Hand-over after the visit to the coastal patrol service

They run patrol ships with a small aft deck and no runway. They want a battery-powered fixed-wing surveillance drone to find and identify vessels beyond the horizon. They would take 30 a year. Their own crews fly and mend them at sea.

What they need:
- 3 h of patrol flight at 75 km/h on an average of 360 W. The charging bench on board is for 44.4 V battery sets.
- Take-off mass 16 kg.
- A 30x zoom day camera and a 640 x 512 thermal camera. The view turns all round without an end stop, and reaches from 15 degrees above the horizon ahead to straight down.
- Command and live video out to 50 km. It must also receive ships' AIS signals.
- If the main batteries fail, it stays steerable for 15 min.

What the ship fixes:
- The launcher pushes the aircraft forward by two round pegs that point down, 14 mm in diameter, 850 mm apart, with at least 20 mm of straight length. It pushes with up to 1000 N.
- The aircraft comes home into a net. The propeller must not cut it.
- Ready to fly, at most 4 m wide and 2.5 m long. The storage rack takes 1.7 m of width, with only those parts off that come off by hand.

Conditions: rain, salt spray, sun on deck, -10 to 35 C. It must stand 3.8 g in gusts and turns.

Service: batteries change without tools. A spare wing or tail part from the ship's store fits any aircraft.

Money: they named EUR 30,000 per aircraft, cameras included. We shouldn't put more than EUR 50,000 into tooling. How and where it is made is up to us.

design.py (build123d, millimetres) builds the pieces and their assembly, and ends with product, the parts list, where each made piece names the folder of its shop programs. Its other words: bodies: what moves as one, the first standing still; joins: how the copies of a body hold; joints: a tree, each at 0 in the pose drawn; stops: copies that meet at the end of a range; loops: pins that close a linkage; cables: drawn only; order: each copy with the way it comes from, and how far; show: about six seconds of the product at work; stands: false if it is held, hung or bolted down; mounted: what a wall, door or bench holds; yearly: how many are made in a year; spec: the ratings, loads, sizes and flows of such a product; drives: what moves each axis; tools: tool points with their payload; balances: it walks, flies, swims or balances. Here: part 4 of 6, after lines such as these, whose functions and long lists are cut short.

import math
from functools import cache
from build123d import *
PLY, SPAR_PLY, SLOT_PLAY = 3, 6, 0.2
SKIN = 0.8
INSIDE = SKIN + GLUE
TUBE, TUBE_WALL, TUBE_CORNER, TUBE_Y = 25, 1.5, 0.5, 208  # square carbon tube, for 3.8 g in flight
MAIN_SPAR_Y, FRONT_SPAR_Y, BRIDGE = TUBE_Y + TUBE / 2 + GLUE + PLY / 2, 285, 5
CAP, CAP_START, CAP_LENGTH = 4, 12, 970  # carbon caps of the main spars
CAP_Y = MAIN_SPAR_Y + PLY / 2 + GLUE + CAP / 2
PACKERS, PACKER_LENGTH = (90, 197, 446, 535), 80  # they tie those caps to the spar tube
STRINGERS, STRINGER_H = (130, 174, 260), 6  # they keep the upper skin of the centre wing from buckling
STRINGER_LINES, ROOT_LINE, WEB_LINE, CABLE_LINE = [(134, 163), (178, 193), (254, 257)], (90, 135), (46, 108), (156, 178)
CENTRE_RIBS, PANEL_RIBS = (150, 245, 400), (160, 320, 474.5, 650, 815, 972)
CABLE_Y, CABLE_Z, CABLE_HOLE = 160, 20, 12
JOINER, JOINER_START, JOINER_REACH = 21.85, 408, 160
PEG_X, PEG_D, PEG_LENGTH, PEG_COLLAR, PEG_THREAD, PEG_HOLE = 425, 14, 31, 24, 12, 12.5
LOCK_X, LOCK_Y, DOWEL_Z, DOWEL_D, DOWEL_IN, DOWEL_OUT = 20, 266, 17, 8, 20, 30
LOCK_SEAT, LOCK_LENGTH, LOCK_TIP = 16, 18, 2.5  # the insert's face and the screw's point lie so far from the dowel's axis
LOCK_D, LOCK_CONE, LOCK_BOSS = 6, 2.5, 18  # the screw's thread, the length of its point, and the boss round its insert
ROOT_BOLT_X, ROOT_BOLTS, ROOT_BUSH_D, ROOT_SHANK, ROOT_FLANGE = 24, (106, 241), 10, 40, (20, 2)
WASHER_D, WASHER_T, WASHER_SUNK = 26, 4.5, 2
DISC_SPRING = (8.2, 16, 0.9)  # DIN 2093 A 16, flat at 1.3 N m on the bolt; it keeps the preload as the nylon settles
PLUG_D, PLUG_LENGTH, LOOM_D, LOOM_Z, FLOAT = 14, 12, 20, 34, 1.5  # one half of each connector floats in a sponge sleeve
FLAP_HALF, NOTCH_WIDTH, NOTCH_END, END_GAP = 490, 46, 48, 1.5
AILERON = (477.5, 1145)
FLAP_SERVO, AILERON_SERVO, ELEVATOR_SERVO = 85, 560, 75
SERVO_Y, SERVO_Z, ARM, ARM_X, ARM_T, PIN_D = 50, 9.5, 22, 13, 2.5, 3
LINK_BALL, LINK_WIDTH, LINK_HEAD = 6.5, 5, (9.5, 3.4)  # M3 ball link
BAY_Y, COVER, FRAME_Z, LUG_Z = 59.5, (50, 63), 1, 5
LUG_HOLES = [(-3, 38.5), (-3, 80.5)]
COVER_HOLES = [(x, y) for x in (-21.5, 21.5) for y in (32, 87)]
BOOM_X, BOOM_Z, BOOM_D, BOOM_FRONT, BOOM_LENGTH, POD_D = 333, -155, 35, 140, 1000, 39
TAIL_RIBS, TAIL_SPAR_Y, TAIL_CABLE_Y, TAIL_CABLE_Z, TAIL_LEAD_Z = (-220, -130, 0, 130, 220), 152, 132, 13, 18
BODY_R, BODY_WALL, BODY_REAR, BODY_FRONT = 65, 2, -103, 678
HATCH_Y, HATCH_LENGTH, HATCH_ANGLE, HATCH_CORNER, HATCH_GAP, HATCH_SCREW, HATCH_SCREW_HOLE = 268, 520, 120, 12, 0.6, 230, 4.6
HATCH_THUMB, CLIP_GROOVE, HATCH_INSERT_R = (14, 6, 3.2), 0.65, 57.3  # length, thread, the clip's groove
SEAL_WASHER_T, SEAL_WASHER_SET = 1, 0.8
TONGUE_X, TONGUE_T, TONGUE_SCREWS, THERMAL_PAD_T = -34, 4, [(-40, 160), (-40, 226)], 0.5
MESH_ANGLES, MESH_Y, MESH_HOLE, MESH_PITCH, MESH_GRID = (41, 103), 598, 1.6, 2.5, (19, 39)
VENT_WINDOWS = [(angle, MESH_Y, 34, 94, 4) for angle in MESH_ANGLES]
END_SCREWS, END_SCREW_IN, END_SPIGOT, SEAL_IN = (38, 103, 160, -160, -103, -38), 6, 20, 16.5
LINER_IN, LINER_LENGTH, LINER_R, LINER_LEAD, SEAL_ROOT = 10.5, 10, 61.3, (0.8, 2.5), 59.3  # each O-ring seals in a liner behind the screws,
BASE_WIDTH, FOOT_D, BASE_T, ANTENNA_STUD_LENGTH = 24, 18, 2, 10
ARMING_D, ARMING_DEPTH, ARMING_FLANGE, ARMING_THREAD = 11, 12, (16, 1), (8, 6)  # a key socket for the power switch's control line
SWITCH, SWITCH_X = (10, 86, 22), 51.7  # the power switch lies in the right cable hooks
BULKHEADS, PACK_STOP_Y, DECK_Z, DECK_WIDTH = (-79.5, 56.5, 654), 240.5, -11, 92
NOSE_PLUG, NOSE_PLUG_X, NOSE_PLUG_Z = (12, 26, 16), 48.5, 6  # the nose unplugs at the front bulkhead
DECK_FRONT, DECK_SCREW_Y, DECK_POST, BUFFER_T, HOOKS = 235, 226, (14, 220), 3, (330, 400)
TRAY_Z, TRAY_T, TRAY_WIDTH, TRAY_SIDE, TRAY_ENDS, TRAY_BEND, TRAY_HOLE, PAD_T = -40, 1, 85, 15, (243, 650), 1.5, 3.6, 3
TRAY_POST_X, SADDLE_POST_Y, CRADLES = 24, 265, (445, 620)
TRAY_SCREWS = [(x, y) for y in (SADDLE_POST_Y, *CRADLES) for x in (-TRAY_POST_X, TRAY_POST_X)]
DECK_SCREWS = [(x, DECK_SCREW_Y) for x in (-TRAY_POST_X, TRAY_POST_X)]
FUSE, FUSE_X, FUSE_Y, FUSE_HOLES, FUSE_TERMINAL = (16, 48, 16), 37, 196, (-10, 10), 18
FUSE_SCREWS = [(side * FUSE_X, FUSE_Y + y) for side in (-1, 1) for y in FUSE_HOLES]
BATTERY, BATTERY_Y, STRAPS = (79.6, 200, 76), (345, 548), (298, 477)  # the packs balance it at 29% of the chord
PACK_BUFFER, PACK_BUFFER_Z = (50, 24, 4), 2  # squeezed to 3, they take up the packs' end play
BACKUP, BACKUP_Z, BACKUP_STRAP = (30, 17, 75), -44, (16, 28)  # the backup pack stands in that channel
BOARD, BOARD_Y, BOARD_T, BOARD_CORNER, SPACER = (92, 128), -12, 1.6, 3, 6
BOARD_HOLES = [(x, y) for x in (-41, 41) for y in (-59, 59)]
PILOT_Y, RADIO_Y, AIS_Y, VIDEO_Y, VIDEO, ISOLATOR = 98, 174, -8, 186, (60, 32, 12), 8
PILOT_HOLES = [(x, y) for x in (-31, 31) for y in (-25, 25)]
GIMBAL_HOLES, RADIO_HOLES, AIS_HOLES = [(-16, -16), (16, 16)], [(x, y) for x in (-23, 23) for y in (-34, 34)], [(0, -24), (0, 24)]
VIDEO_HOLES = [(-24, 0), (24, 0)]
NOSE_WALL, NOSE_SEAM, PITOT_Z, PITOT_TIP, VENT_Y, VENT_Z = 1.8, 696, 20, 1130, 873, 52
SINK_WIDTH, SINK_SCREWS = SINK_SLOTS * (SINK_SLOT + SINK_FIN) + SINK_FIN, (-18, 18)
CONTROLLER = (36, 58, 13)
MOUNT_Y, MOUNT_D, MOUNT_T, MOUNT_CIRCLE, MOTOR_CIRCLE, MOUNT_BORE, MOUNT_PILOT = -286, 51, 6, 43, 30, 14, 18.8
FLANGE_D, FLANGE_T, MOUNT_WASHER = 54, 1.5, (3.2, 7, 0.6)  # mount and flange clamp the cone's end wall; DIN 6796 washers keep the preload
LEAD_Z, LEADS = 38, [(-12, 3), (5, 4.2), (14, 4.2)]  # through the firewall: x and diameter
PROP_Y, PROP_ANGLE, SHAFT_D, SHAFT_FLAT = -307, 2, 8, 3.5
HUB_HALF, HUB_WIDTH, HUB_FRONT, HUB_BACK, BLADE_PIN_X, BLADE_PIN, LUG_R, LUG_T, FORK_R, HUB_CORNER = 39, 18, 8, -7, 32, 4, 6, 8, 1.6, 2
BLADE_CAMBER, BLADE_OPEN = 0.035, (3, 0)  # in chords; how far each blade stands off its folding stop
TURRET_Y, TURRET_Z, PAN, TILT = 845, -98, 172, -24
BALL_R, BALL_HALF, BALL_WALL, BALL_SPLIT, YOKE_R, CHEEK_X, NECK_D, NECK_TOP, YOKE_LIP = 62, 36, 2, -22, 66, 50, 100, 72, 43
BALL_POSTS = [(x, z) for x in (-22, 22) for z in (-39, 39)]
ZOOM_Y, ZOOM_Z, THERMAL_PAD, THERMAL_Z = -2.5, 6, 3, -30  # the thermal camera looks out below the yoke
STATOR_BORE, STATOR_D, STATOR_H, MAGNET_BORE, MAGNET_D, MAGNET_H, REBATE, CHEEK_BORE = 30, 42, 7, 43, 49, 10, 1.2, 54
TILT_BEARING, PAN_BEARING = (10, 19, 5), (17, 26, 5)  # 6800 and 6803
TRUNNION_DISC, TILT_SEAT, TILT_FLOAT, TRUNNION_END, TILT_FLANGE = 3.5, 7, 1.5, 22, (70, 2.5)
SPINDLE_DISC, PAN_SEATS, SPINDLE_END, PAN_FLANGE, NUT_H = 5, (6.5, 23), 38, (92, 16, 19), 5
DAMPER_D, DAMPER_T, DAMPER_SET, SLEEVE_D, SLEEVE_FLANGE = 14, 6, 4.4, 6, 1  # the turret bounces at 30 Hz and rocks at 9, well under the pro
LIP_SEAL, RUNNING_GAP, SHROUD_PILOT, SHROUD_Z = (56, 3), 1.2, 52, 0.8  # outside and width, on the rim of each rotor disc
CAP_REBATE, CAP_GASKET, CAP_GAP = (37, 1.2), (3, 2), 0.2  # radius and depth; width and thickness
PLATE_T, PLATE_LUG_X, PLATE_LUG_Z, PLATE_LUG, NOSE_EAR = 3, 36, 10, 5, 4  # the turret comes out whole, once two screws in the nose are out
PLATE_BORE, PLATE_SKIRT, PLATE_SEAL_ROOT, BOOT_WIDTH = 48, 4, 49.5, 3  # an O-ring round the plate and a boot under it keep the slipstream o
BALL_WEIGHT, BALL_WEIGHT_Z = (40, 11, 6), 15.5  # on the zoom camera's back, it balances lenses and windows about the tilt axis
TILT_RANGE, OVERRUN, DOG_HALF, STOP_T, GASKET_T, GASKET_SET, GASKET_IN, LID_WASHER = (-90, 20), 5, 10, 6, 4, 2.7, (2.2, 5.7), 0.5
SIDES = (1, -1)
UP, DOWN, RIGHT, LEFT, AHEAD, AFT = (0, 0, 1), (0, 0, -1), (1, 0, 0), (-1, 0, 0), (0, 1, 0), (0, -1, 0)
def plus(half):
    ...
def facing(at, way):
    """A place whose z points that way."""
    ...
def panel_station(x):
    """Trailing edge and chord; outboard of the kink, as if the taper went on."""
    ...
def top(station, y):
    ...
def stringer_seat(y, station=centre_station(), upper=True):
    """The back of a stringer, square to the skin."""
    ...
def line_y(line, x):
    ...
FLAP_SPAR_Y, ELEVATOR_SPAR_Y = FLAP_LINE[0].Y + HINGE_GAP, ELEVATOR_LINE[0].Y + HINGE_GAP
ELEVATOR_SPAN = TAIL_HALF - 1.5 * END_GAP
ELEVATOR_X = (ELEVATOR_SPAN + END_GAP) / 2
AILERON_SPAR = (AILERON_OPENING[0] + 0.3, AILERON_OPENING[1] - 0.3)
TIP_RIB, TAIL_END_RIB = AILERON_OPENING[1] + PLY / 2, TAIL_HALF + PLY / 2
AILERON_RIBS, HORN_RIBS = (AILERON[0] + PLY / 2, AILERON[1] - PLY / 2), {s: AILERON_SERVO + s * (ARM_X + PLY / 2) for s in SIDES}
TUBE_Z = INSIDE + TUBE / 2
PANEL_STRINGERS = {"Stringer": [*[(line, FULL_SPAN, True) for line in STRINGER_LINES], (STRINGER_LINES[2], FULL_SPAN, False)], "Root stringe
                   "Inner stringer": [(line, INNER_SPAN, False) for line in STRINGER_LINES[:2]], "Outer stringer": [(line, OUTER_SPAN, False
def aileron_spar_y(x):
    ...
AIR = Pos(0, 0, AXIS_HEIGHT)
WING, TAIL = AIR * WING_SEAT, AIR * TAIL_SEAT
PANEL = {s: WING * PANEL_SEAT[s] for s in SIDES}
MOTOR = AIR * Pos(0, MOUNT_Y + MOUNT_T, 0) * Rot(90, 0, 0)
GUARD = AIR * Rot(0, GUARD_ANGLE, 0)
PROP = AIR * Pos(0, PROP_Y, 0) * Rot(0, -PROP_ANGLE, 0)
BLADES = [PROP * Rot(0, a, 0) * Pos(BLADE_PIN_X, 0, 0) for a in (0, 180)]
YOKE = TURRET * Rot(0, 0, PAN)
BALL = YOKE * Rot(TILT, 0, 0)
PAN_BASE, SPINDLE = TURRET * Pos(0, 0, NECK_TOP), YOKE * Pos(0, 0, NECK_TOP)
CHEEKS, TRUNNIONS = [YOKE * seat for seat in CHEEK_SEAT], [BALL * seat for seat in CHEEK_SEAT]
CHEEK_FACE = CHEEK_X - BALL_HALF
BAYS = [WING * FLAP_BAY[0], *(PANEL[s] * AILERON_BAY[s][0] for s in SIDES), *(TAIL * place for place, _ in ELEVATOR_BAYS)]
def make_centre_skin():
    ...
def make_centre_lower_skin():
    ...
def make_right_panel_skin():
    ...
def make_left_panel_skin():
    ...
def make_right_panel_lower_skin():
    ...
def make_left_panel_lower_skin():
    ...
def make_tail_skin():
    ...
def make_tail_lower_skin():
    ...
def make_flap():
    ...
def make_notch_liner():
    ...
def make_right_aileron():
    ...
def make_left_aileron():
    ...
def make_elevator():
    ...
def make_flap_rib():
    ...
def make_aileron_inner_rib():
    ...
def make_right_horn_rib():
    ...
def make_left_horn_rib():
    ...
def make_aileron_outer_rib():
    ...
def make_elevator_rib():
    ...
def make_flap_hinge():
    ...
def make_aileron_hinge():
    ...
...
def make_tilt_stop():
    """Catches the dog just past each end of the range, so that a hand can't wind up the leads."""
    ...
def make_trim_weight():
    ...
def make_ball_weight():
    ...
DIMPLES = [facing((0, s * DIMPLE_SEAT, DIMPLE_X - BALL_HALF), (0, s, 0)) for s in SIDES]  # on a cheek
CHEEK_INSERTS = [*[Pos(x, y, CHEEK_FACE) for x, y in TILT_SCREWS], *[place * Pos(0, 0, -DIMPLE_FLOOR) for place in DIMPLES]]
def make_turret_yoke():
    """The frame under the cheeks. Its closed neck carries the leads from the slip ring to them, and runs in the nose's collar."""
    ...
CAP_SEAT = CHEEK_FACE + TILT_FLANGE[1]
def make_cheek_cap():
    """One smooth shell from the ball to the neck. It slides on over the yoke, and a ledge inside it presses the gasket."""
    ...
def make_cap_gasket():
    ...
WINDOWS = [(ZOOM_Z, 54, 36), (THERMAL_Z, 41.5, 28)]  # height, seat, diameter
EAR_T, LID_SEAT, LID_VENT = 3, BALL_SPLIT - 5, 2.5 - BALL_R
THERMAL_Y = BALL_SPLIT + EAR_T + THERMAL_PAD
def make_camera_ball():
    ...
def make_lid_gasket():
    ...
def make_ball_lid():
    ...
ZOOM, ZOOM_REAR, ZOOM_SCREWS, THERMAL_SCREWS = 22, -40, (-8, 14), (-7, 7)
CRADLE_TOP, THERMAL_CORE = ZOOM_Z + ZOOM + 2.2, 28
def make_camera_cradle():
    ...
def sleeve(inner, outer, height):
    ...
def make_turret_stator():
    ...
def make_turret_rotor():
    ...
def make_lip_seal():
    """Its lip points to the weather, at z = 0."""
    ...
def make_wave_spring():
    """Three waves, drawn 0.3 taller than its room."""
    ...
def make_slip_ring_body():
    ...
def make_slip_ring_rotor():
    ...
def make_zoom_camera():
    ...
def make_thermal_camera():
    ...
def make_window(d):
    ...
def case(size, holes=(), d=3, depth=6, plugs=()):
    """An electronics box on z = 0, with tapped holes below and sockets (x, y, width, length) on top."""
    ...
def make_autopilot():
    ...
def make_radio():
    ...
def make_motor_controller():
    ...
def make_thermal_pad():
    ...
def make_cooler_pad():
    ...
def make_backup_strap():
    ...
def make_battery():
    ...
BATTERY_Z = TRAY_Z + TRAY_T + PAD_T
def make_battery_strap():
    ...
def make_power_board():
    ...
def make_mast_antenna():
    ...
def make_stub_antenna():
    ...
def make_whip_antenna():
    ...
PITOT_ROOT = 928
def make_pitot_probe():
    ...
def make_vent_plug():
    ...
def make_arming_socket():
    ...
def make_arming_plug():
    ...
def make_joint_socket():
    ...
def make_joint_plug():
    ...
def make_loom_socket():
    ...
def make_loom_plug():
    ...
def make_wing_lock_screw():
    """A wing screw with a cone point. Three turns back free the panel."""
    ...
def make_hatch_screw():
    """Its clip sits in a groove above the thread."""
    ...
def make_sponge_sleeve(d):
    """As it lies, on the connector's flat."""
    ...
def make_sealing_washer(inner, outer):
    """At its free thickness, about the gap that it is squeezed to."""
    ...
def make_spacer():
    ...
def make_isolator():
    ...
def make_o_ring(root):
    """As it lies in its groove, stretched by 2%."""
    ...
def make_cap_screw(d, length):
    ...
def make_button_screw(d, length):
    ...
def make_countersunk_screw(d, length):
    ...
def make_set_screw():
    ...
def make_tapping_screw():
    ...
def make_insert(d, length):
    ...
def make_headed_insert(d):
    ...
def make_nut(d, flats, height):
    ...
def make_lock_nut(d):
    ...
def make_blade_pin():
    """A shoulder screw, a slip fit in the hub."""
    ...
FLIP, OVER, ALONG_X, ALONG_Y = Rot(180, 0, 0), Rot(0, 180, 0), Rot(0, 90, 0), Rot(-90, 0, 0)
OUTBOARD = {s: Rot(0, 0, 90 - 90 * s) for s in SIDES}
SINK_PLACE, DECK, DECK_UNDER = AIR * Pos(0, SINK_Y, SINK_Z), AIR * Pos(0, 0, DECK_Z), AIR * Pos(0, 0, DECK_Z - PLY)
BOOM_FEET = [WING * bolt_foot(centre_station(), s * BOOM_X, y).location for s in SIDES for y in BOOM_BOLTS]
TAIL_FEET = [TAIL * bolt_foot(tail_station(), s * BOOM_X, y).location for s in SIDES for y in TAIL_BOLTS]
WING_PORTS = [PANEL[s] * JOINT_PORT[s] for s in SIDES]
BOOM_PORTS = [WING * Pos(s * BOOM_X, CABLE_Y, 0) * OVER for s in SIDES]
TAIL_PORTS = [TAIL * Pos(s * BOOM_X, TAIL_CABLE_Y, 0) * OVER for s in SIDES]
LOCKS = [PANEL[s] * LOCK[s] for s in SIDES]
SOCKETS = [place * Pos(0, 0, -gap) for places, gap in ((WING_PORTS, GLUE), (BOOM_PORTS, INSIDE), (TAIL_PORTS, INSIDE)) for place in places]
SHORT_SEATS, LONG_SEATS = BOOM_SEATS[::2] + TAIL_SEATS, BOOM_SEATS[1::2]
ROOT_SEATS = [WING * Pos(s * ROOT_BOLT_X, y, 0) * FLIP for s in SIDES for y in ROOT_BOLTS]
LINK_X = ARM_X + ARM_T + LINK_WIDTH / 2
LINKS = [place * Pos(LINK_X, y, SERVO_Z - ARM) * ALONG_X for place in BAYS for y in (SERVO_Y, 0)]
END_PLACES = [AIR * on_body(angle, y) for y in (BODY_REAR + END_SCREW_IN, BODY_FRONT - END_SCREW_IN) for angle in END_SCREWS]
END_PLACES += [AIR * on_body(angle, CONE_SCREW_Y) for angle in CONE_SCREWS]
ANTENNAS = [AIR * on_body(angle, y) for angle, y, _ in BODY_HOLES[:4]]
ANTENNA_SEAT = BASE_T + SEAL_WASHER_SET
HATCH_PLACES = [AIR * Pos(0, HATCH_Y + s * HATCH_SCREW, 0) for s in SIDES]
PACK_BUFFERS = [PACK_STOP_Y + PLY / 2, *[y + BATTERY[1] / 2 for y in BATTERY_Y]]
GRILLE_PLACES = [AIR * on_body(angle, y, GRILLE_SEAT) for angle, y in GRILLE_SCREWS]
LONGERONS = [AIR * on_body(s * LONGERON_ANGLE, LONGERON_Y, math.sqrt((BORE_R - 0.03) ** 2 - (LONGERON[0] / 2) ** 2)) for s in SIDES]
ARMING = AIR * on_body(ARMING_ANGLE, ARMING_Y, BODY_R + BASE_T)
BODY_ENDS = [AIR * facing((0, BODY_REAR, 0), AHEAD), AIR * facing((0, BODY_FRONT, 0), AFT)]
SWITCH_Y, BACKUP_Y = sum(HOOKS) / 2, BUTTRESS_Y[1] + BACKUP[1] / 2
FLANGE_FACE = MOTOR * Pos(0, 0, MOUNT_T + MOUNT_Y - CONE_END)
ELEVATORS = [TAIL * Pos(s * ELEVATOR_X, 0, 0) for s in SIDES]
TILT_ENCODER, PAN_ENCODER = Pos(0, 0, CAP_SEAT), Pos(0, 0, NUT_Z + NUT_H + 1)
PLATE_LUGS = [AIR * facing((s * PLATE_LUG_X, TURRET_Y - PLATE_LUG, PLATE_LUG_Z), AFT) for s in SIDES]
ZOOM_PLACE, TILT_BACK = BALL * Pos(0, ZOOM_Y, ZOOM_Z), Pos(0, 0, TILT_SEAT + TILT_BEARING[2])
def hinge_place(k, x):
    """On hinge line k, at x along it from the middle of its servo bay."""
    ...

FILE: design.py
def cap_places(side):
    """One lies on the lower skin, the other runs under the ribs' bridges."""
    root, tip = (top(panel_station(x), MAIN_SPAR_Y) - BRIDGE - 0.4 for x in (CAP_START, CAP_START + CAP_LENGTH))
    slope = math.degrees(math.atan2(root - tip, CAP_LENGTH))
    return [PANEL[side] * Pos(side * CAP_START, CAP_Y, z) * OUTBOARD[side] * Rot(0, a, 0) for z, a in ((INSIDE + CAP / 2, 0), (root - CAP / 2, slope))]


def stringer_place(side, line, span, upper):
    a, b = (stringer_seat(line_y(line, x), panel_station(x), upper).position + Vector(side * x, 0, 0) for x in span)
    middle, way = sum(span) / 2, (b - a).normalized()
    normal = Plane(stringer_seat(line_y(line, middle), panel_station(middle), upper)).z_dir
    return PANEL[side] * Plane((a + b) / 2, x_dir=way, z_dir=normal - way * normal.dot(way)).location


STRINGER_PLACES = {name: [stringer_place(s, *row) for s in SIDES for row in rows] for name, rows in PANEL_STRINGERS.items()}
STRINGER_PLACES["Stringer"][:0] = [WING * stringer_seat(y) for y in STRINGERS]


def aileron_spar_place(side):
    return PANEL[side] * Pos(side * AILERON_SPAR[0], aileron_spar_y(AILERON_SPAR[0]) + PLY / 2, 0) * Rot(0, 0, side * AILERON_SWEEP) * OUTBOARD[side]


if __name__ == "__main__":
    assembly = Compound(children=[
        AIR * make_fuselage_tube(),  # Fuselage tube-1
        AIR * make_hatch(),  # Hatch-1
        *[AIR * Pos(0, HATCH_Y, 0) * OUTBOARD[s] * Pos(0, -HATCH_Y, 0) * make_hatch_frame() for s in SIDES],  # Hatch frame
        AIR * make_hatch_gasket(),  # Hatch gasket-1
        *[place * Pos(0, 0, HATCH_INSERT_R) * make_insert(4, 6) for place in HATCH_PLACES],  # Hatch insert
        *[place * Pos(0, 0, BODY_R + SEAL_WASHER_SET) * make_hatch_screw() for place in HATCH_PLACES],  # Hatch thumb screw
        *[place * Pos(0, 0, BODY_R) * make_sealing_washer(4, 9) for place in HATCH_PLACES],  # Hatch sealing washer
        *[place * Pos(0, 0, BODY_R + SEAL_WASHER_SET - HATCH_THUMB[0] + HATCH_THUMB[1]) * make_clip() for place in HATCH_PLACES],  # Hatch clip
        *[place * make_longeron() for place in LONGERONS],  # Longeron
        AIR * make_vent_frame(),  # Vent frame-1
        *[AIR * Rot(0, angle, 0) * make_vent_grille() for angle in MESH_ANGLES],  # Vent grille
        *[AIR * Rot(0, angle, 0) * make_vent_membrane() for angle, *_ in VENT_WINDOWS],  # Vent membrane
        *[place * make_tapping_screw() for place in GRILLE_PLACES],  # Grille screw
        AIR * Pos(0, BULKHEADS[0], 0) * make_rear_bulkhead(),  # Rear bulkhead-1
        AIR * Pos(0, BULKHEADS[1], 0) * make_bulkhead(),  # Bulkhead-1
        AIR * Pos(0, BULKHEADS[2], 0) * make_front_bulkhead(),  # Front bulkhead-1
        *[AIR * Pos(s * NOSE_PLUG_X, BULKHEADS[2] - NOSE_PLUG[2] / 2, NOSE_PLUG_Z) * ALONG_Y * case(NOSE_PLUG) for s in SIDES],  # Nose connector
        AIR * make_wing_saddle(),  # Wing saddle-1
        *[WING * root_insert(s * ROOT_BOLT_X, y) * make_headed_insert(6) for s in SIDES for y in ROOT_BOLTS],  # Saddle insert
        *[AIR * Pos(0, y, 0) * make_tray_cradle() for y in CRADLES],  # Tray cradle
        AIR * Pos(0, PACK_STOP_Y, 0) * make_battery_stop(),  # Battery stop-1
        *[AIR * Pos(x, y, TRAY_Z) * make_insert(3, 5) for x, y in TRAY_SCREWS],  # Tray insert
        *[DECK_UNDER * Pos(x, y, 0) * make_insert(3, 5) for x, y in DECK_SCREWS],  # Post insert
        *[AIR * Pos(0, y, 0) * OUTBOARD[s] * make_cable_hook() for s in SIDES for y in HOOKS],  # Cable hook
        AIR * make_battery_tray(),  # Battery tray-1
        *[AIR * Pos(x, y, TRAY_Z + TRAY_T) * make_button_screw(3, 6) for x, y in TRAY_SCREWS],  # Tray screw
        AIR * Pos(0, 0, TRAY_Z + TRAY_T) * make_battery_pad(),  # Battery pad-1
        *[AIR * Pos(0, y, BATTERY_Z) * make_battery() for y in BATTERY_Y],  # Battery
        *[AIR * Pos(0, y, 0) * make_battery_strap() for y in STRAPS],  # Battery strap
        *[AIR * Pos(0, y, PACK_BUFFER_Z) * make_pack_buffer() for y in PACK_BUFFERS],  # Pack buffer
        AIR * make_power_deck(),  # Power deck-1
        AIR * Pos(0, BULKHEADS[0] - PLY / 2, 0) * make_deck_buffer(),  # Deck buffer-1
        DECK_UNDER * Pos(0, AIS_Y, 0) * FLIP * case((42, 62, 16), AIS_HOLES),  # AIS receiver-1
        *[DECK * Pos(x, y, 0) * make_button_screw(3, 8) for x, y in shifted(AIS_HOLES, AIS_Y)],  # Receiver screw
        *[DECK * Pos(x, y, 0) * make_spacer() for x, y in shifted(BOARD_HOLES, BOARD_Y)],  # Board spacer
        *[DECK_UNDER * Pos(x, y, 0) * FLIP * make_nut(3, 5.5, 2.4) for x, y in shifted(BOARD_HOLES, BOARD_Y)],  # Spacer nut
        DECK * Pos(0, BOARD_Y, SPACER) * make_power_board(),  # Power board-1
        *[DECK * Pos(x, y, SPACER + BOARD_T) * make_button_screw(3, 6) for x, y in shifted(BOARD_HOLES, BOARD_Y)],  # Board screw
        AIR * make_avionics_deck(),  # Avionics deck-1
        *[DECK * Pos(x, y, 0) * make_button_screw(3, 8) for x, y in DECK_SCREWS],  # Deck screw
        DECK * Pos(-FUSE_X, FUSE_Y, 0) * case(FUSE, [(0, y) for y in FUSE_HOLES]),  # Main fuse-1
        DECK * Pos(FUSE_X, FUSE_Y, 0) * case(FUSE, [(0, y) for y in FUSE_HOLES]),  # Motor fuse-1
        *[DECK_UNDER * Pos(x, y, 0) * FLIP * make_countersunk_screw(3, 8) for x, y in FUSE_SCREWS],  # Fuse screw
        DECK_UNDER * Pos(0, VIDEO_Y, 0) * FLIP * case(VIDEO, VIDEO_HOLES),  # Video processor-1
        *[DECK * Pos(x, y, 0) * make_countersunk_screw(3, 8) for x, y in VIDEO_SCREWS],  # Video screw
        AIR * make_cooler_seat(),  # Cooler seat-1
        AIR * make_avionics_cooler(),  # Avionics cooler-1
        AIR * make_cooler_pad(),  # Cooler pad-1
        *[DECK * Pos(x, y, 0) * make_button_screw(3, 8) for x, y in TONGUE_SCREWS],  # Cooler screw
        AIR * Pos(0, BACKUP_Y, BACKUP_Z) * case(BACKUP, plugs=[(0, 0, 11, 6)]),  # Backup battery-1
        AIR * make_backup_strap(),  # Backup strap-1
        AIR * Pos(SWITCH_X, SWITCH_Y, -SWITCH[2] / 2) * case(SWITCH),  # Power switch-1
        DECK_UNDER * Pos(0, PILOT_Y, 0) * FLIP * case((42, 42, 12), [(x, -y) for x, y in GIMBAL_HOLES]),  # Turret controller-1
        *[DECK * Pos(x, y, 0) * make_button_screw(3, 8) for x, y in shifted(GIMBAL_HOLES, PILOT_Y)],  # Controller screw
        DECK * Pos(0, PILOT_Y, ISOLATOR) * make_autopilot(),  # Autopilot-1
        *[DECK * Pos(x, y, 0) * make_isolator() for x, y in shifted(PILOT_HOLES, PILOT_Y)],  # Isolator
        *[DECK_UNDER * Pos(x, y, 0) * FLIP * make_nut(3, 5.5, 2.4) for x, y in shifted(PILOT_HOLES, PILOT_Y)],  # Isolator nut
        DECK * Pos(0, RADIO_Y, 0) * make_radio(),  # Radio-1
        *[DECK_UNDER * Pos(x, y, 0) * FLIP * make_button_screw(3, 8) for x, y in shifted(RADIO_HOLES, RADIO_Y)],  # Radio screw
        ANTENNAS[0] * Pos(0, 0, ANTENNA_SEAT) * make_whip_antenna(),  # Whip antenna-1
        AIR * make_antenna_base(),  # Antenna base-1
        *[place * Pos(0, 0, -BODY_R) * make_antenna_foot() for place in ANTENNAS[:2]],  # Antenna foot
        *[place * Pos(0, 0, BASE_T) * make_sealing_washer(6, 13) for place in ANTENNAS],  # Antenna sealing washer
        *[place * Pos(0, 0, ANTENNA_SEAT) * make_stub_antenna() for place in ANTENNAS[1::2]],  # Stub antenna
        ANTENNAS[2] * Pos(0, 0, ANTENNA_SEAT) * make_mast_antenna(),  # Mast antenna-1
        *[place * Pos(0, 0, -BODY_WALL - 0.22) * Rot(180, 0, 30) * make_nut(6, 10, 3.2) for place in ANTENNAS],  # Antenna nut
        ARMING * Pos(0, 0, -BODY_R - BASE_T) * make_arming_seat(),  # Arming seat-1
        ARMING * make_arming_socket(),  # Arming socket-1
        ARMING * Pos(0, 0, ARMING_FLANGE[1]) * make_arming_plug(),  # Arming plug-1
        *[place * Pos(0, 0, LINER_IN) * make_seal_liner() for place in BODY_ENDS],  # Seal liner
        *[place * Pos(0, 0, SEAL_IN) * make_o_ring(SEAL_ROOT) for place in BODY_ENDS],  # Body O-ring
        *[place * Pos(0, 0, -BODY_WALL - 0.3) * make_insert(3, 5) for place in END_PLACES],  # Spigot insert
        *[place * make_button_screw(3, 8) for place in END_PLACES],  # Spigot screw

        AIR * make_tail_cone(),  # Tail cone-1
        AIR * make_cone_ring(),  # Cone ring-1
        AIR * Pos(0, BODY_REAR, LEAD_Z) * make_firewall_grommet(),  # Firewall grommet-1
        AIR * make_scoop(),  # Scoop-1
        GUARD * make_lead_guard(),  # Lead guard-1
        AIR * make_heat_sink(),  # Heat sink-1
        SINK_PLACE * FLIP * make_thermal_pad(),  # Thermal pad-1
        SINK_PLACE * Pos(0, 0, -THERMAL_PAD_T) * FLIP * make_motor_controller(),  # Motor controller-1
        *[SINK_PLACE * Pos(0, y, -CONTROLLER[2] - THERMAL_PAD_T) * FLIP * make_cap_screw(2.5, 18) for y in SINK_SCREWS],  # Sink screw
        MOTOR * make_motor_mount(),  # Motor mount-1
        MOTOR * make_motor_stator(),  # Motor stator-1

        PROP * Pos(0, ROTOR_Y, 0) * Rot(90, 0, 0) * make_motor_rotor(),  # Motor rotor-1
        *[MOTOR * Pos(x, y, MOUNT_T) * make_countersunk_screw(4, 12) for x, y in MOTOR_SCREWS],  # Motor screw, thread lock
        FLANGE_FACE * Pos(0, 0, -FLANGE_T) * make_motor_flange(),  # Motor flange-1
        *[FLANGE_FACE * Pos(x, y, 0) * sleeve(*MOUNT_WASHER) for x, y in MOUNT_SCREWS],  # Mount spring washer
        *[FLANGE_FACE * Pos(x, y, MOUNT_WASHER[2]) * make_button_screw(3, 10) for x, y in MOUNT_SCREWS],  # Mount screw, thread lock
        PROP * make_propeller_hub(),  # Propeller hub-1
        *[place * Rot(0, 0, swing) * make_propeller_blade() for place, swing in zip(BLADES, BLADE_OPEN)],  # Propeller blade
        *[place * Pos(0, 0, HUB_WIDTH / 2) * make_blade_pin() for place in BLADES],  # Blade pin
        *[place * FLIP * Pos(0, 0, HUB_WIDTH / 2) * make_lock_nut(3) for place in BLADES],  # Blade nut
        PROP * Pos(0, 0, SHAFT_FLAT + 5) * make_set_screw(),  # Hub set screw-1
        PROP * Pos(0, HUB_BACK, 0) * Rot(90, 0, 0) * make_lock_nut(8),  # Hub lock nut-1
        PROP * make_spinner(),  # Spinner-1
        PROP * Pos(0, SHAFT_END - 6, 0) * Rot(90, 0, 0) * make_cap_screw(4, 12),  # Spinner screw, thread lock-1

        AIR * make_nose(),  # Nose-1
        AIR * Pos(0, PITOT_ROOT, PITOT_Z) * ALONG_Y * make_pitot_probe(),  # Pitot probe-1
        *[place * make_vent_plug() for place in (AIR * Pos(0, VENT_Y, VENT_Z - 2.5), BALL * facing((0, LID_VENT, 0), AFT))],  # Vent plug
        AIR * Pos(0, 737, SHELF_Z) * case((38, 38, 14)),  # Satellite receiver-1
        AIR * Pos(0, 778, SHELF_Z) * case((22, 26, 11)),  # Airspeed sensor-1
        AIR * Pos(0, TURRET_Y, 0) * make_turret_plate(),  # Turret plate-1
        AIR * Pos(0, TURRET_Y, PLATE_SEAL_Z) * make_o_ring(PLATE_SEAL_ROOT),  # Turret O-ring-1
        PAN_BASE * Pos(0, 0, PAN_FLANGE[2] + (DAMPER_SET - DAMPER_T) / 2) * make_turret_boot(),  # Turret boot-1
        *[place * make_insert(4, 6) for place in [PAN_BASE * Pos(x, y, PAN_FLANGE[2] + DAMPER_SET) * FLIP for x, y in PAN_SCREWS] + PLATE_LUGS],  # Deck insert
        *[place * Pos(0, 0, NOSE_EAR) * make_cap_screw(4, 10) for place in PLATE_LUGS],  # Plate screw
        *[PAN_BASE * Pos(x, y, z + (DAMPER_SET - DAMPER_T) / 2) * make_turret_damper() for z in (PAN_FLANGE[1] - DAMPER_SET, PAN_FLANGE[2]) for x, y in PAN_SCREWS],  # Turret damper
        *[PAN_BASE * Pos(x, y, SLEEVE_Z) * make_damper_sleeve() for x, y in PAN_SCREWS],  # Damper sleeve
        PAN_BASE * make_pan_housing(),  # Pan housing-1
        *[PAN_BASE * Pos(x, y, SLEEVE_Z) * FLIP * make_cap_screw(4, 20) for x, y in PAN_SCREWS],  # Turret screw
        PAN_BASE * make_pan_shroud(),  # Pan shroud-1
        *[place * make_lip_seal() for place in (PAN_BASE * Pos(0, 0, SHROUD_Z), *(cheek * Pos(0, 0, RUNNING_GAP) for cheek in CHEEKS))],  # Lip seal
        *[place * Pos(0, 0, z + STATOR_LIFT) * make_turret_stator() for place, z in ((PAN_BASE, SPINDLE_DISC), (CHEEKS[0], TRUNNION_DISC))],  # Turret motor stator
        *[place * Pos(0, 0, z - REBATE) * make_turret_rotor() for place, z in ((SPINDLE, SPINDLE_DISC), (TRUNNIONS[0], TRUNNION_DISC))],  # Turret motor rotor
        *[PAN_BASE * Pos(0, 0, z) * sleeve(20.4, *PAN_BEARING[1:]) for z in PAN_SEATS],  # Pan bearing outer ring
        *[SPINDLE * Pos(0, 0, z) * sleeve(PAN_BEARING[0], 19.9, PAN_BEARING[2]) for z in PAN_SEATS],  # Pan bearing inner ring
        *[place * sleeve(*BUSH) for place in (PAN_BASE * Pos(*PAN_LEAD_HOLE[:2], PAN_FLANGE[1] - 1), CHEEKS[0] * Pos(*TILT_LEAD_HOLES[2][:2], CHEEK_FACE - 1))],  # Lead grommet
        SPINDLE * make_pan_spindle(),  # Pan spindle-1
        SPINDLE * Pos(0, 0, NUT_Z) * make_pan_nut(),  # Pan nut-1
        SPINDLE * PAN_ENCODER * sleeve(ENCODER_SEAT + 0.06, 22, 3),  # Pan encoder ring-1
        PAN_BASE * PAN_ENCODER * sleeve(23, 32, 3),  # Pan encoder head-1
        PAN_BASE * make_pan_cap(),  # Pan cap-1
        PAN_BASE * Pos(0, 0, PAN_CAP_TOP) * make_slip_ring_body(),  # Slip ring body-1
        SPINDLE * Pos(0, 0, PAN_CAP_TOP) * make_slip_ring_rotor(),  # Slip ring rotor-1
        YOKE * make_turret_yoke(),  # Turret yoke-1
        *[SPINDLE * Pos(x, y, -6) * FLIP * make_cap_screw(3, 10) for x, y in YOKE_SCREWS],  # Yoke screw
        *[place * mouth * make_insert(2.5, 4) for place in CHEEKS for mouth in CHEEK_INSERTS],  # Cheek insert
        *[place * make_tilt_housing() for place in CHEEKS],  # Tilt housing
        *[place * Pos(0, 0, TILT_SEAT) * sleeve(13.4, *TILT_BEARING[1:]) for place in CHEEKS],  # Tilt bearing outer ring
        *[place * Pos(0, 0, TILT_SEAT) * sleeve(TILT_BEARING[0], 12.9, TILT_BEARING[2]) for place in TRUNNIONS],  # Tilt bearing inner ring
        CHEEKS[0] * TILT_BACK * Pos(0, 0, -0.15) * make_wave_spring(),  # Tilt wave spring-1
        CHEEKS[1] * TILT_BACK * sleeve(15.4, 18.8, TILT_FLOAT),  # Tilt spacer-1
        *[place * make_tilt_trunnion() for place in TRUNNIONS],  # Tilt trunnion
        *[place * Pos(x, y, TRUNNION_DISC) * make_countersunk_screw(3, 8) for place in TRUNNIONS for x, y in DISC_SCREWS],  # Trunnion screw
        *[place * Pos(x, y, 0) * make_insert(3, 5) for place in TRUNNIONS for x, y in DISC_SCREWS],  # Trunnion insert
        TRUNNIONS[1] * TILT_ENCODER * sleeve(TILT_BEARING[0] + 0.06, 15, 3),  # Tilt encoder ring-1
        CHEEKS[1] * TILT_ENCODER * sleeve(16, 28, 3),  # Tilt encoder head-1
        TRUNNIONS[1] * make_tilt_dog(),  # Tilt dog-1
        CHEEKS[1] * make_tilt_stop(),  # Tilt stop-1
        CHEEKS[1] * Pos(0, 0, CAP_SEAT) * make_trim_weight(),  # Trim weight-1
        *[place * Pos(0, 0, CHEEK_FACE - CAP_REBATE[1]) * make_cap_gasket() for place in CHEEKS],  # Cap gasket
        *[place * make_cheek_cap() for place in CHEEKS],  # Cheek cap
        *[place * Pos(x, y, CAP_SEAT) * make_button_screw(2.5, 6) for place in CHEEKS for x, y in TILT_SCREWS],  # Cheek screw
        *[place * seat * make_button_screw(2.5, 6) for place in CHEEKS for seat in DIMPLES],  # Dimple screw
        BALL * make_camera_ball(),  # Camera ball-1
        BALL * Pos(0, WINDOWS[0][1], ZOOM_Z) * ALONG_Y * make_window(WINDOWS[0][2]),  # Day window-1
        BALL * Pos(0, WINDOWS[1][1], THERMAL_Z) * ALONG_Y * make_window(WINDOWS[1][2]),  # Thermal window-1
        *[BALL * Pos(x, BALL_SPLIT + EAR_T, z) * Rot(90, 0, 0) * make_insert(2.5, 4) for x, z in BALL_POSTS],  # Ball insert
        BALL * make_camera_cradle(),  # Camera cradle-1
        ZOOM_PLACE * make_zoom_camera(),  # Zoom camera-1
        BALL * Pos(0, THERMAL_Y, THERMAL_Z) * make_thermal_camera(),  # Thermal camera-1
        *[BALL * Pos(0, ZOOM_Y + y, CRADLE_TOP) * make_button_screw(2.5, 6) for y in ZOOM_SCREWS],  # Zoom screw
        *[BALL * Pos(x, THERMAL_Y - EAR_T, THERMAL_Z) * Rot(90, 0, 0) * make_button_screw(2.5, 6) for x in THERMAL_SCREWS],  # Thermal screw
        BALL * Pos(13, 3, CRADLE_TOP) * case((16, 20, 4)),  # Inertial unit-1
        ZOOM_PLACE * Pos(0, ZOOM_REAR, 0) * Rot(90, 0, 0) * case((26, 18, 6)),  # Desiccant pack-1
        ZOOM_PLACE * Pos(0, ZOOM_REAR, BALL_WEIGHT_Z) * Rot(90, 0, 0) * make_ball_weight(),  # Ball weight-1
        BALL * Pos(0, (GASKET_T - GASKET_SET) / 2, 0) * make_lid_gasket(),  # Lid gasket-1
        BALL * make_ball_lid(),  # Ball lid-1
        *[BALL * Pos(x, LID_SEAT, z) * ALONG_Y * sleeve(2.7, 6, LID_WASHER) for x, z in BALL_POSTS],  # Lid sealing washer
        *[BALL * Pos(x, LID_SEAT, z) * Rot(90, 0, 0) * make_button_screw(2.5, 12) for x, z in BALL_POSTS],  # Lid screw

        WING * make_centre_skin(),  # Centre wing skin-1
        WING * make_centre_lower_skin(),  # Centre wing lower skin-1
        WING * Pos(0, TUBE_Y, TUBE_Z) * make_spar_tube(),  # Spar tube-1
        WING * Pos(0, MAIN_SPAR_Y, 0) * make_centre_web(),  # Centre web-1
        *[WING * Pos(0, y, CENTRE_CAP_Z) * make_centre_cap() for y in CENTRE_CAP_Y],  # Centre cap
        *[WING * Pos(s * x, sum(CENTRE_CAP_Y) / 2, 0) * make_cap_packer() for s in SIDES for x in PACKERS],  # Cap packer
        *[place * make_stringer() for place in STRINGER_PLACES["Stringer"]],  # Stringer
        *[WING * Pos(s * x, 0, 0) * make_centre_rib() for s in SIDES for x in CENTRE_RIBS],  # Centre rib
        *[WING * Pos(s * FLAP_BAY_RIB, 0, 0) * make_flap_bay_rib() for s in SIDES],  # Flap bay rib
        *[WING * Pos(s * ROOT_BOLT_X, 0, 0) * make_root_hardpoint() for s in SIDES],  # Root hardpoint
        *[WING * Pos(s * BOOM_X, 0, 0) * make_boom_hardpoint() for s in SIDES],  # Boom hardpoint
        WING * Pos(0, FLAP_SPAR_Y + PLY / 2, 0) * make_flap_spar(),  # Flap spar-1
        WING * make_right_joint_rib(),  # Right joint rib-1
        WING * make_left_joint_rib(),  # Left joint rib-1
        *[WING * Pos(s * JOINER_KNEE, TUBE_Y, TUBE_Z) * OUTBOARD[s] * Rot(90, 0, 0) * make_wing_joiner() for s in SIDES],  # Wing joiner
        *[WING * Pos(s * PEG_X, TUBE_Y, INSIDE) * make_launch_peg() for s in SIDES],  # Launch peg
        *[PANEL[s] * facing((0, LOCK_Y, DOWEL_Z), (s, 0, 0)) * make_wing_dowel() for s in SIDES],  # Wing dowel
        *[place * make_joint_socket() for place in SOCKETS],  # Joint socket
        *[place * OVER * make_sponge_sleeve(PLUG_D) for place in SOCKETS],  # Socket sleeve
        *[place * OVER * make_joint_plug() for place in WING_PORTS + BOOM_PORTS + TAIL_PORTS],  # Joint plug
        WING * Pos(0, CABLE_Y, INSIDE) * make_loom_seat(),  # Loom seat-1
        WING * Pos(0, CABLE_Y, LOOM_Z) * make_loom_socket(),  # Loom socket-1
        WING * Pos(0, CABLE_Y, LOOM_Z) * OVER * make_loom_plug(),  # Loom plug-1
        WING * Pos(0, CABLE_Y, LOOM_Z) * make_sponge_sleeve(LOOM_D),  # Loom sleeve-1
        *[place * make_root_bush() for place in ROOT_SEATS],  # Root bush
        *[place * Pos(0, 0, ROOT_FLANGE[1]) * make_cap_screw(6, 50) for place in ROOT_SEATS],  # Wing bolt
        WING * make_flap(),  # Flap-1
        *[WING * Pos(x, 0, 0) * make_flap_rib() for x in (FLAP_SERVO + ARM_X, *plus(FLAP_HALF - PLY / 2))],  # Flap rib
        *[WING * Pos(s * BOOM_X, 0, 0) * make_notch_liner() for s in SIDES],  # Notch liner
        hinge_place(0, -FLAP_SERVO) * make_flap_hinge(),  # Flap hinge-1

        PANEL[1] * make_right_panel_skin(),  # Right wing skin-1
        PANEL[-1] * make_left_panel_skin(),  # Left wing skin-1
        PANEL[1] * make_right_panel_lower_skin(),  # Right wing lower skin-1
        PANEL[-1] * make_left_panel_lower_skin(),  # Left wing lower skin-1
        PANEL[1] * make_right_root_rib(),  # Right root rib-1
        PANEL[-1] * make_left_root_rib(),  # Left root rib-1
        *[PANEL[s] * Pos(0, TUBE_Y, TUBE_Z) * OUTBOARD[s] * make_joiner_socket() for s in SIDES],  # Joiner socket
        *[PANEL[s] * Pos(0, MAIN_SPAR_Y, 0) * OUTBOARD[s] * make_main_spar() for s in SIDES],  # Main spar
        *[place * make_spar_cap() for place in cap_places(1) + cap_places(-1)],  # Spar cap
        *[place * make_root_stringer() for place in STRINGER_PLACES["Root stringer"]],  # Root stringer
        *[place * make_inner_stringer() for place in STRINGER_PLACES["Inner stringer"]],  # Inner stringer
        *[place * make_outer_stringer() for place in STRINGER_PLACES["Outer stringer"]],  # Outer stringer
        *[PANEL[s] * Pos(0, WEB_LINE[0], 0) * Rot(0, 0, s * WEB_SWEEP) * OUTBOARD[s] * make_trailing_web() for s in SIDES],  # Trailing web
        *[PANEL[s] * Pos(0, FRONT_SPAR_Y, 0) * OUTBOARD[s] * make_front_spar() for s in SIDES],  # Front spar
        *[aileron_spar_place(s) * make_aileron_spar() for s in SIDES],  # Aileron spar
        *[PANEL[s] * Pos(s * PANEL_RIBS[0], 0, 0) * make_first_panel_rib() for s in SIDES],  # First panel rib
        *[PANEL[s] * Pos(s * PANEL_RIBS[1], 0, 0) * make_second_panel_rib() for s in SIDES],  # Second panel rib
        *[PANEL[s] * Pos(s * PANEL_RIBS[2], 0, 0) * make_third_panel_rib() for s in SIDES],  # Third panel rib
        *[PANEL[s] * Pos(s * PANEL_RIBS[3], 0, 0) * make_fourth_panel_rib() for s in SIDES],  # Fourth panel rib
        *[PANEL[s] * Pos(s * PANEL_RIBS[4], 0, 0) * make_fifth_panel_rib() for s in SIDES],  # Fifth panel rib
        *[PANEL[s] * Pos(s * PANEL_RIBS[5], 0, 0) * make_sixth_panel_rib() for s in SIDES],  # Sixth panel rib
        *[PANEL[s] * Pos(s * TIP_RIB, 0, 0) * make_tip_rib() for s in SIDES],  # Tip rib
        *[place * Pos(0, 0, LOCK_SEAT) * make_headed_insert(LOCK_D) for place in LOCKS],  # Lock insert
        *[place * Pos(0, 0, LOCK_TIP + LOCK_LENGTH) * make_wing_lock_screw() for place in LOCKS],  # Wing lock screw
        PANEL[1] * make_right_aileron(),  # Right aileron-1
        PANEL[-1] * make_left_aileron(),  # Left aileron-1
        *[PANEL[s] * Pos(s * AILERON_RIBS[0], 0, 0) * make_aileron_inner_rib() for s in SIDES],  # Aileron inner rib
        PANEL[1] * Pos(HORN_RIBS[1], 0, 0) * make_right_horn_rib(),  # Right horn rib-1
        PANEL[-1] * Pos(-HORN_RIBS[-1], 0, 0) * make_left_horn_rib(),  # Left horn rib-1
        *[PANEL[s] * Pos(s * AILERON_RIBS[1], 0, 0) * make_aileron_outer_rib() for s in SIDES],  # Aileron outer rib
        *[hinge_place(k, s * (sum(AILERON) / 2 - AILERON_SERVO)) * make_aileron_hinge() for k, s in ((1, 1), (2, -1))],  # Aileron hinge

        *[AIR * Pos(s * BOOM_X, 0, BOOM_Z) * make_pylon() for s in SIDES],  # Pylon
        *[AIR * Pos(s * BOOM_X, BOOM_FRONT, BOOM_Z) * make_boom() for s in SIDES],  # Boom
        *[AIR * Pos(s * BOOM_X, 0, 0) * make_fin() for s in SIDES],  # Fin
        *[place * make_headed_insert(5) for place in BOOM_FEET + TAIL_FEET],  # Boom insert
        *[place * make_load_washer() for place in SHORT_SEATS],  # Load washer
        *[place * make_long_load_washer() for place in LONG_SEATS],  # Long load washer
        *[place * Pos(0, 0, -DISC_SPRING[2]) * sleeve(*DISC_SPRING) for place in SHORT_SEATS + LONG_SEATS],  # Disc spring
        *[place * Pos(0, 0, WASHER_T) * make_countersunk_screw(5, 50) for place in LONG_SEATS],  # Long boom bolt
        *[place * Pos(0, 0, WASHER_T) * make_countersunk_screw(5, 40) for place in SHORT_SEATS],  # Boom bolt
        TAIL * make_tail_skin(),  # Tailplane skin-1
        TAIL * make_tail_lower_skin(),  # Tailplane lower skin-1
        TAIL * Pos(BOOM_X, 0, 0) * make_tail_hardpoint(),  # Tail hardpoint-1
        TAIL * Pos(-BOOM_X, 0, 0) * make_left_tail_hardpoint(),  # Left tail hardpoint-1
        *[TAIL * Pos(s * TAIL_END_RIB, 0, 0) * make_tail_end_rib() for s in SIDES],  # Tail end rib
        TAIL * Pos(0, TAIL_SPAR_Y, 0) * make_tail_spar(),  # Tail spar-1
        TAIL * Pos(0, ELEVATOR_SPAR_Y + PLY / 2, 0) * make_elevator_spar(),  # Elevator spar-1
        *[TAIL * Pos(x, 0, 0) * make_tail_rib() for x in TAIL_RIBS],  # Tail rib
        *[place * make_elevator() for place in ELEVATORS],  # Elevator
        *[place * Pos(x, 0, 0) * make_elevator_rib() for place, s in zip(ELEVATORS, SIDES) for x in (s * (ELEVATOR_SERVO - ELEVATOR_X) + ARM_X, *plus((ELEVATOR_SPAN - PLY) / 2))],  # Elevator rib
        *[hinge_place(k, s * (ELEVATOR_X - ELEVATOR_SERVO)) * make_elevator_hinge() for k, s in ((3, 1), (4, -1))],  # Elevator hinge

        *[place * make_servo_frame() for place in BAYS],  # Servo frame
        *[place * make_servo() for place in BAYS],  # Servo
        *[place * make_servo_arm() for place in BAYS],  # Servo arm
        *[place * Pos(x, y, LUG_Z) * FLIP * make_tapping_screw() for place in BAYS for x, y in LUG_HOLES],  # Servo screw
        *[place * make_servo_cover() for place in BAYS],  # Servo cover
        *[place * Pos(x, y, FRAME_Z - SKIN) * FLIP * make_tapping_screw() for place in BAYS for x, y in COVER_HOLES],  # Cover screw
        *[place * make_horn() for place in BAYS],  # Horn
        *[place * Pos(LINK_X, 0, SERVO_Z - ARM) * make_pushrod() for place in BAYS],  # Pushrod
        *[place * make_link_ball() for place in LINKS],  # Link ball
        *[place * Pos(0, 0, LINK_WIDTH / 2) * make_button_screw(3, 12) for place in LINKS],  # Link screw
        *[place * FLIP * Pos(0, 0, LINK_WIDTH / 2 + ARM_T) * make_lock_nut(3) for place in LINKS],  # Link nut
    ])


# ---------------------------------------------------------------- product
GREY, CONE_GREY, BLACK, NYLON = "#a9b2b8 paint", "#9ba2a7 paint", "black plastic", "#d8d8d2 plastic"
ALU, STAINLESS = "aluminium 6061-T6", "stainless steel 316"


def copies(piece, *numbers):
    return [f"{piece}-{n}" for n in numbers or (1,)]


def every(piece, count):
    return copies(piece, *range(1, count + 1))


def spot(place, *point):
    return [round(v, 3) for v in (place * Pos(*point)).position]


def heading(place, way):
    return [round(v, 6) for v in (place * Pos(way)).position - place.position]


def made(material, finish, *names, **more):
    return {name: {"folder": name.lower().replace(" ", "_"), "material": material, "finish": finish, **more} for name in names}


def bought(article, *names, **more):
    return {name: {"bought": article, **more} for name in names}


def thread(d, start, end, male=False, pitch=None):
    return {"male": male, "d": d, "pitch": pitch or {2.5: 0.45, 3: 0.5, 4: 0.7, 5: 0.8, 6: 1, 8: 1.25, 12: 1.75}[d], "from": list(start), "to": list(end)}


def tapped(holes, d=3, depth=6):
    return [thread(d, (x, y, 0), (x, y, depth)) for x, y in holes]

ANTENNA_THREAD = [thread(6, (0, 0, 0), (0, 0, -ANTENNA_STUD_LENGTH), True, 0.75)]
# Every machine screw, nut and peg is locked: by thread lock, or by a nylon patch where it touches polycarbonate or is undone on deck
PIECES = {
    **made("PC", GREY, "Fuselage tube", "Hatch", "Centre wing skin", "Right wing skin", "Left wing skin", "Centre wing lower skin", "Right wing lower skin", "Left wing lower skin",
           "Tailplane skin", "Tailplane lower skin", "Flap", "Right aileron", "Left aileron", "Elevator", "Servo cover", "Vent grille"),
    **made("PA12", GREY, "Nose", "Fin", "Pylon", "Wing saddle", "Right joint rib", "Left joint rib", "Notch liner", "Horn", "Antenna base", "Antenna foot", "Cooler seat", "Vent frame",
           "Turret yoke", "Cheek cap", "Camera ball", "Ball lid"),
    **made("PA12", CONE_GREY, "Tail cone", "Spinner", "Scoop"),
    **made("PA12", "black paint", "Arming seat"),
    **made("PA12", NYLON, "Hatch frame", "Tray cradle", "Root hardpoint", "Boom hardpoint", "Tail hardpoint", "Left tail hardpoint", "Right root rib", "Left root rib", "Servo frame", "Pan cap", "Camera cradle", "Cable hook", "Tilt dog",
           "Cone ring", "Lead guard", "Turret plate", "Pan shroud", "Seal liner"),
    **made("plywood", "plywood", "Bulkhead", "Front bulkhead", "Rear bulkhead", "Battery stop", "Power deck", "Centre rib", "Flap bay rib", "Centre web", "Stringer", "Flap spar", "Flap rib", "Main spar", "Front spar", "Aileron spar", "First panel rib", "Second panel rib",
           "Third panel rib", "Fourth panel rib", "Fifth panel rib", "Sixth panel rib", "Tip rib", "Aileron inner rib", "Right horn rib", "Left horn rib", "Aileron outer rib", "Tail spar", "Elevator spar", "Tail rib", "Tail end rib", "Elevator rib",
           "Root stringer", "Inner stringer", "Outer stringer", "Trailing web", "Cap packer", "Loom seat"),
    **made("PET", "#8d969c plastic", "Flap hinge", "Aileron hinge", "Elevator hinge", flexible=True),
    **made(ALU, "anodised aluminium", "Longeron", "Heat sink", "Motor mount", "Propeller hub", "Load washer", "Long load washer", "Root bush", "Pan housing", "Tilt housing", "Tilt trunnion"),
    **made(ALU, "anodised aluminium", "Wing joiner", threads=[thread(PEG_THREAD, (PEG_X - JOINER_KNEE, -JOINER / 2, 0), (PEG_X - JOINER_KNEE, JOINER / 2, 0))]),
    **made(ALU, "anodised aluminium", "Pan spindle", threads=[thread(PAN_BEARING[0], (0, 0, PAN_RELIEF[1]), (0, 0, NUT_Z + NUT_H), True, 1)]),
    **made(ALU, "anodised aluminium", "Pan nut", threads=[thread(PAN_BEARING[0], (0, 0, 0), (0, 0, NUT_H), False, 1)]),
    **made(ALU, "anodised aluminium", "Avionics cooler", threads=[thread(3, (x, y, TONGUE_Z), (x, y, TONGUE_Z - TONGUE_T)) for x, y in TONGUE_SCREWS]),
    **made("aluminium 5052-H32", "anodised aluminium", "Battery tray", "Motor flange", "Avionics deck"),
    **made(STAINLESS, "stainless steel", "Wing dowel"),
    **made(STAINLESS, "stainless steel", "Launch peg", threads=[thread(PEG_THREAD, (0, 0, PEG_RELIEF[1]), (0, 0, PEG_STUD), True)]),
    **made(STAINLESS, "stainless steel", "Trim weight", "Ball weight"),
    **made("foam", "black foam", "Battery pad", "Pack buffer", "Deck buffer", "Hatch gasket", "Lid gasket", "Cap gasket", "Turret damper", "Turret boot"),
    **made("rubber EPDM", "black rubber", "Firewall grommet", "Tilt stop"),
    **made("FR4", "green", "Power board"),
    **bought("roll-wrapped carbon tube 35 x 33, cut to 1000 with a slot 4 x 8 in each end", "Boom", material="carbon fibre", finish=GREY, grams=165),
    **bought("roll-wrapped square carbon tube 25 x 22, with a glass ply inside and out, cut to 1176 with two holes of 12.5", "Spar tube", material="carbon fibre", finish=BLACK, grams=260),
    **bought(f"roll-wrapped square carbon tube 25 x 22, with a glass ply inside and out, cut to {SOCKET_LENGTH:g}", "Joiner socket", material="carbon fibre", finish=BLACK, grams=70),
    **bought("pultruded carbon rod 4 x 4, cut to 970", "Spar cap", material="carbon fibre", finish=BLACK, grams=24),
    **bought("pultruded carbon rod 4 x 4, cut to 1150, both ends scarfed over 170", "Centre cap", material="carbon fibre", finish=BLACK, grams=24),
    **bought("carbon folding propeller blade 24 x 13, pusher, swept tip", "Propeller blade", material="carbon fibre", finish="#2c3034 plastic", grams=32),
    **bought("brushless outrunner motor 4230, 12 slots 14 poles, 140 kV, 44.4 V 1500 W, coated windings, sealed stainless bearings", "Motor stator", finish="copper", grams=260, threads=[thread(4, (x, y, 0), (x, y, -7)) for x, y in MOTOR_SCREWS]),
    **bought("brushless outrunner motor 4230, 12 slots 14 poles, 140 kV, 44.4 V 1500 W, coated windings, sealed stainless bearings", "Motor rotor", finish="blackened steel", grams=170,
             threads=[thread(8, (0, 0, ROTOR_Y - HUB_BACK), (0, 0, ROTOR_Y - SHAFT_END), True), thread(4, (0, 0, ROTOR_Y - SHAFT_END), (0, 0, ROTOR_Y - SHAFT_END - 9))]),
    **bought("sensorless brushless speed controller 12S 60 A with brake, potted", "Motor controller", finish=BLACK, grams=75),
    **bought("thermal pad 34 x 56 x 0.5", "Thermal pad", material="silicone", finish="#7d93b5 rubber", grams=3),
    **bought("thermal pad 12 x 80 x 0.5, tacky on one side", "Cooler pad", material="silicone", finish="#7d93b5 rubber", grams=1),
    **bought("lithium-polymer battery pack 4S 14.8 V 650 mAh with protection board (15 A), thermistor and XT30 socket", "Backup battery", finish="#27476e plastic", grams=75),
    **bought("hook-and-loop strap 12 x 150", "Backup strap", material="fabric", finish="black fabric", grams=2),
    **bought("solid-state power switch 70 V 60 A with soft start, potted; off while its key loop is open", "Power switch", finish=BLACK, grams=40),
    **bought("lithium-ion battery pack 6S 22.2 V 27 Ah 600 Wh with protection board (150 A), thermistor, XT90 socket and webbing lifting loop", "Battery", finish="#27476e plastic", grams=2600),
    **bought("covered bolt-down fuse holder with MIDI fuse 58 V 80 A", "Main fuse", finish=BLACK, grams=28, threads=tapped([(0, y) for y in FUSE_HOLES])),
    **bought("covered bolt-down fuse holder with MIDI fuse 58 V 40 A", "Motor fuse", finish=BLACK, grams=28, threads=tapped([(0, y) for y in FUSE_HOLES])),
    **bought("latching panel connector, 32 ways 3 A, as mated", "Nose connector", finish=BLACK, grams=8),
    **bought("self-adhesive ePTFE vent membrane 37 x 93", "Vent membrane", material="fabric", finish="#3a3d40 fabric", grams=0.5),
    **bought("EPDM sealing washer 4 x 9 x 1", "Hatch sealing washer", material="rubber EPDM", finish="black rubber", grams=0.1),
    **bought("EPDM sealing washer 6 x 13 x 1", "Antenna sealing washer", material="rubber EPDM", finish="black rubber", grams=0.1),
    **bought("hook-and-loop strap 20 x 400", "Battery strap", material="fabric", finish="black fabric", grams=8),
    **bought("digital wing servo 35 x 15 x 30, 7.4 V, 2 N m, steel gears 250:1, magnetic encoder, sealed", "Servo", finish=BLACK, grams=36),
    **bought("digital wing servo 35 x 15 x 30, 7.4 V, 2 N m, steel gears 250:1, magnetic encoder, sealed", "Servo arm", finish="anodised aluminium", grams=4),
    **bought("carbon pushrod 50 with two M3 ball links, balls 5 wide", "Pushrod", finish=BLACK, grams=3),
    **bought("carbon pushrod 50 with two M3 ball links, balls 5 wide", "Link ball", material=STAINLESS, finish="stainless steel", grams=0.7),
    **bought("frameless gimbal torque motor 4207, 12 V, 0.15 N m", "Turret motor stator", finish="copper", grams=32),
    **bought("frameless gimbal torque motor 4207, 12 V, 0.15 N m", "Turret motor rotor", finish="steel", grams=26),
    **bought("magnetic ring encoder, 15.5 bore, 17 bit", "Pan encoder ring", finish="blackened steel", grams=3),
    **bought("magnetic ring encoder, 15.5 bore, 17 bit", "Pan encoder head", finish="green plastic", grams=3),
    **bought("magnetic ring encoder, 10 bore, 17 bit", "Tilt encoder ring", finish="blackened steel", grams=2),
    **bought("magnetic ring encoder, 10 bore, 17 bit", "Tilt encoder head", finish="green plastic", grams=3),
    **bought("capsule slip ring 12.4, 18 ways 2 A with Ethernet", "Slip ring body", "Slip ring rotor", finish=BLACK, grams=6),
    **bought("30x zoom block camera 12 V 4 W", "Zoom camera", finish="#3a3d40 plastic", grams=220, threads=[thread(2.5, (0, y, ZOOM), (0, y, ZOOM - 5)) for y in ZOOM_SCREWS]),
    **bought("thermal camera core 640 x 512 with 25 mm f/1.2 lens, 1 W", "Thermal camera", finish="#3a3d40 plastic", grams=55, threads=[thread(2.5, (x, 0, 0), (x, 5, 0)) for x in THERMAL_SCREWS]),
    **bought("coated glass window 36 x 2", "Day window", material="glass", finish="#14181d glass", grams=5),
    **bought("germanium window 28 x 2", "Thermal window", material="glass", finish="#14181d glass", grams=6.5),
    **bought("inertial sensor module, 6 axes", "Inertial unit", finish="green plastic", grams=3),
    **bought("two-axis gimbal controller with motor drivers, 12 V 3 A", "Turret controller", finish=BLACK, grams=25, threads=tapped([(x, -y) for x, y in GIMBAL_HOLES])),
    **bought("autopilot flight controller board in its case, with two inertial sensors and barometer, 5 V 3 W", "Autopilot", finish="#d9731c plastic", grams=110, threads=tapped(PILOT_HOLES)),
    **bought("command and video radio, 12 V 12 W", "Radio", finish="black anodised aluminium", grams=160, threads=tapped(RADIO_HOLES)),
    **bought("video processor: two camera inputs, tracker and H.265 encoder, Ethernet, 12 V 4 W", "Video processor", finish="black anodised aluminium", grams=35, threads=tapped(VIDEO_HOLES)),
    **bought("AIS receiver with backup command receiver, 5 V 1 W", "AIS receiver", finish=BLACK, grams=60, threads=tapped(AIS_HOLES)),
    **bought("satellite receiver with patch antenna and compass, 5 V", "Satellite receiver", finish=BLACK, grams=35),
    **bought("differential pressure airspeed sensor, 5 V", "Airspeed sensor", finish=BLACK, grams=8),
    **bought("pitot-static probe 6 x 200", "Pitot probe", material=STAINLESS, finish="stainless steel", grams=22),
    **bought("silicone grommet sleeve 4 x 2.7 x 5", "Lead grommet", material="silicone", finish="black rubber", grams=0.1),
    **bought("membrane vent plug 5", "Vent plug", finish=BLACK, grams=1),
    **bought("silica gel desiccant pack 26 x 18 x 6", "Desiccant pack", finish="#e8e4d8 plastic", grams=3),
    **bought("rotary lip seal 49 x 56 x 3 without spring, PTFE-coated FKM, 0.015 N m drag", "Lip seal", material="rubber FKM", finish="black rubber", grams=2),
    **bought("bearing preload wave spring 15.4 x 18.6 x 0.25, free height 2.8, 20 N at 1.5", "Tilt wave spring", material="stainless steel 301", finish="stainless steel", grams=0.2, flexible=True),
    **bought("spacer ring 15.4 x 18.8 x 1.5", "Tilt spacer", material=STAINLESS, finish="stainless steel", grams=1.1),
    **bought("VHF whip antenna 166, 50 ohm", "Whip antenna", finish="black rubber", grams=25, threads=ANTENNA_THREAD),
    **bought("rod antenna 176, 50 ohm", "Mast antenna", finish=BLACK, grams=30, threads=ANTENNA_THREAD),
    **bought("stub antenna 68, 50 ohm", "Stub antenna", finish=BLACK, grams=14, threads=ANTENNA_THREAD),
    **bought("sealed M8 panel socket, 2 ways 60 V 1 A, potted, with side leads", "Arming socket", finish=BLACK, grams=4, threads=[thread(ARMING_THREAD[0], (0, 0, ARMING_FLANGE[1]), (0, 0, -ARMING_THREAD[1]), False, 1)]),
    **bought("knurled M8 shorting plug, screw-in, 1 A", "Arming plug", finish=BLACK, grams=3, threads=[thread(ARMING_THREAD[0], (0, 0, 0), (0, 0, -ARMING_THREAD[1]), True, 1)]),
    **bought("sealed blind-mate socket 14, keyed by a flat on body and nose, 4 ways 5 A", "Joint socket", finish=BLACK, grams=4),
    **bought("sealed blind-mate plug 14, keyed by a flat on body and nose, 4 ways 5 A", "Joint plug", finish=BLACK, grams=4),
    **bought("sealed blind-mate socket 20, keyed by a flat on body and nose, 16 ways 5 A, side entry", "Loom socket", finish=BLACK, grams=12),
    **bought("sealed blind-mate plug 20, keyed by a flat on body and nose, 16 ways 5 A", "Loom plug", finish=BLACK, grams=7),
    **bought("EPDM sponge tube 14 x 17, cut to 12", "Socket sleeve", material="foam", finish="black foam", grams=0.2),
    **bought("EPDM sponge tube 20 x 23, cut to 12", "Loom sleeve", material="foam", finish="black foam", grams=0.3),
    **bought("flanged spacer sleeve 4.3 x 6 x 12.8", "Damper sleeve", material=STAINLESS, finish="stainless steel", grams=2.4),
    **bought("conical spring washer DIN 6796 3.2 x 7 x 0.6, stainless, drawn flat", "Mount spring washer", material="stainless steel 301", finish="stainless steel", grams=0.15),
    **bought("disc spring DIN 2093 A 16 x 8.2 x 0.9, stainless, free height 1.25, drawn flat", "Disc spring", material="stainless steel 301", finish="stainless steel", grams=1.1),
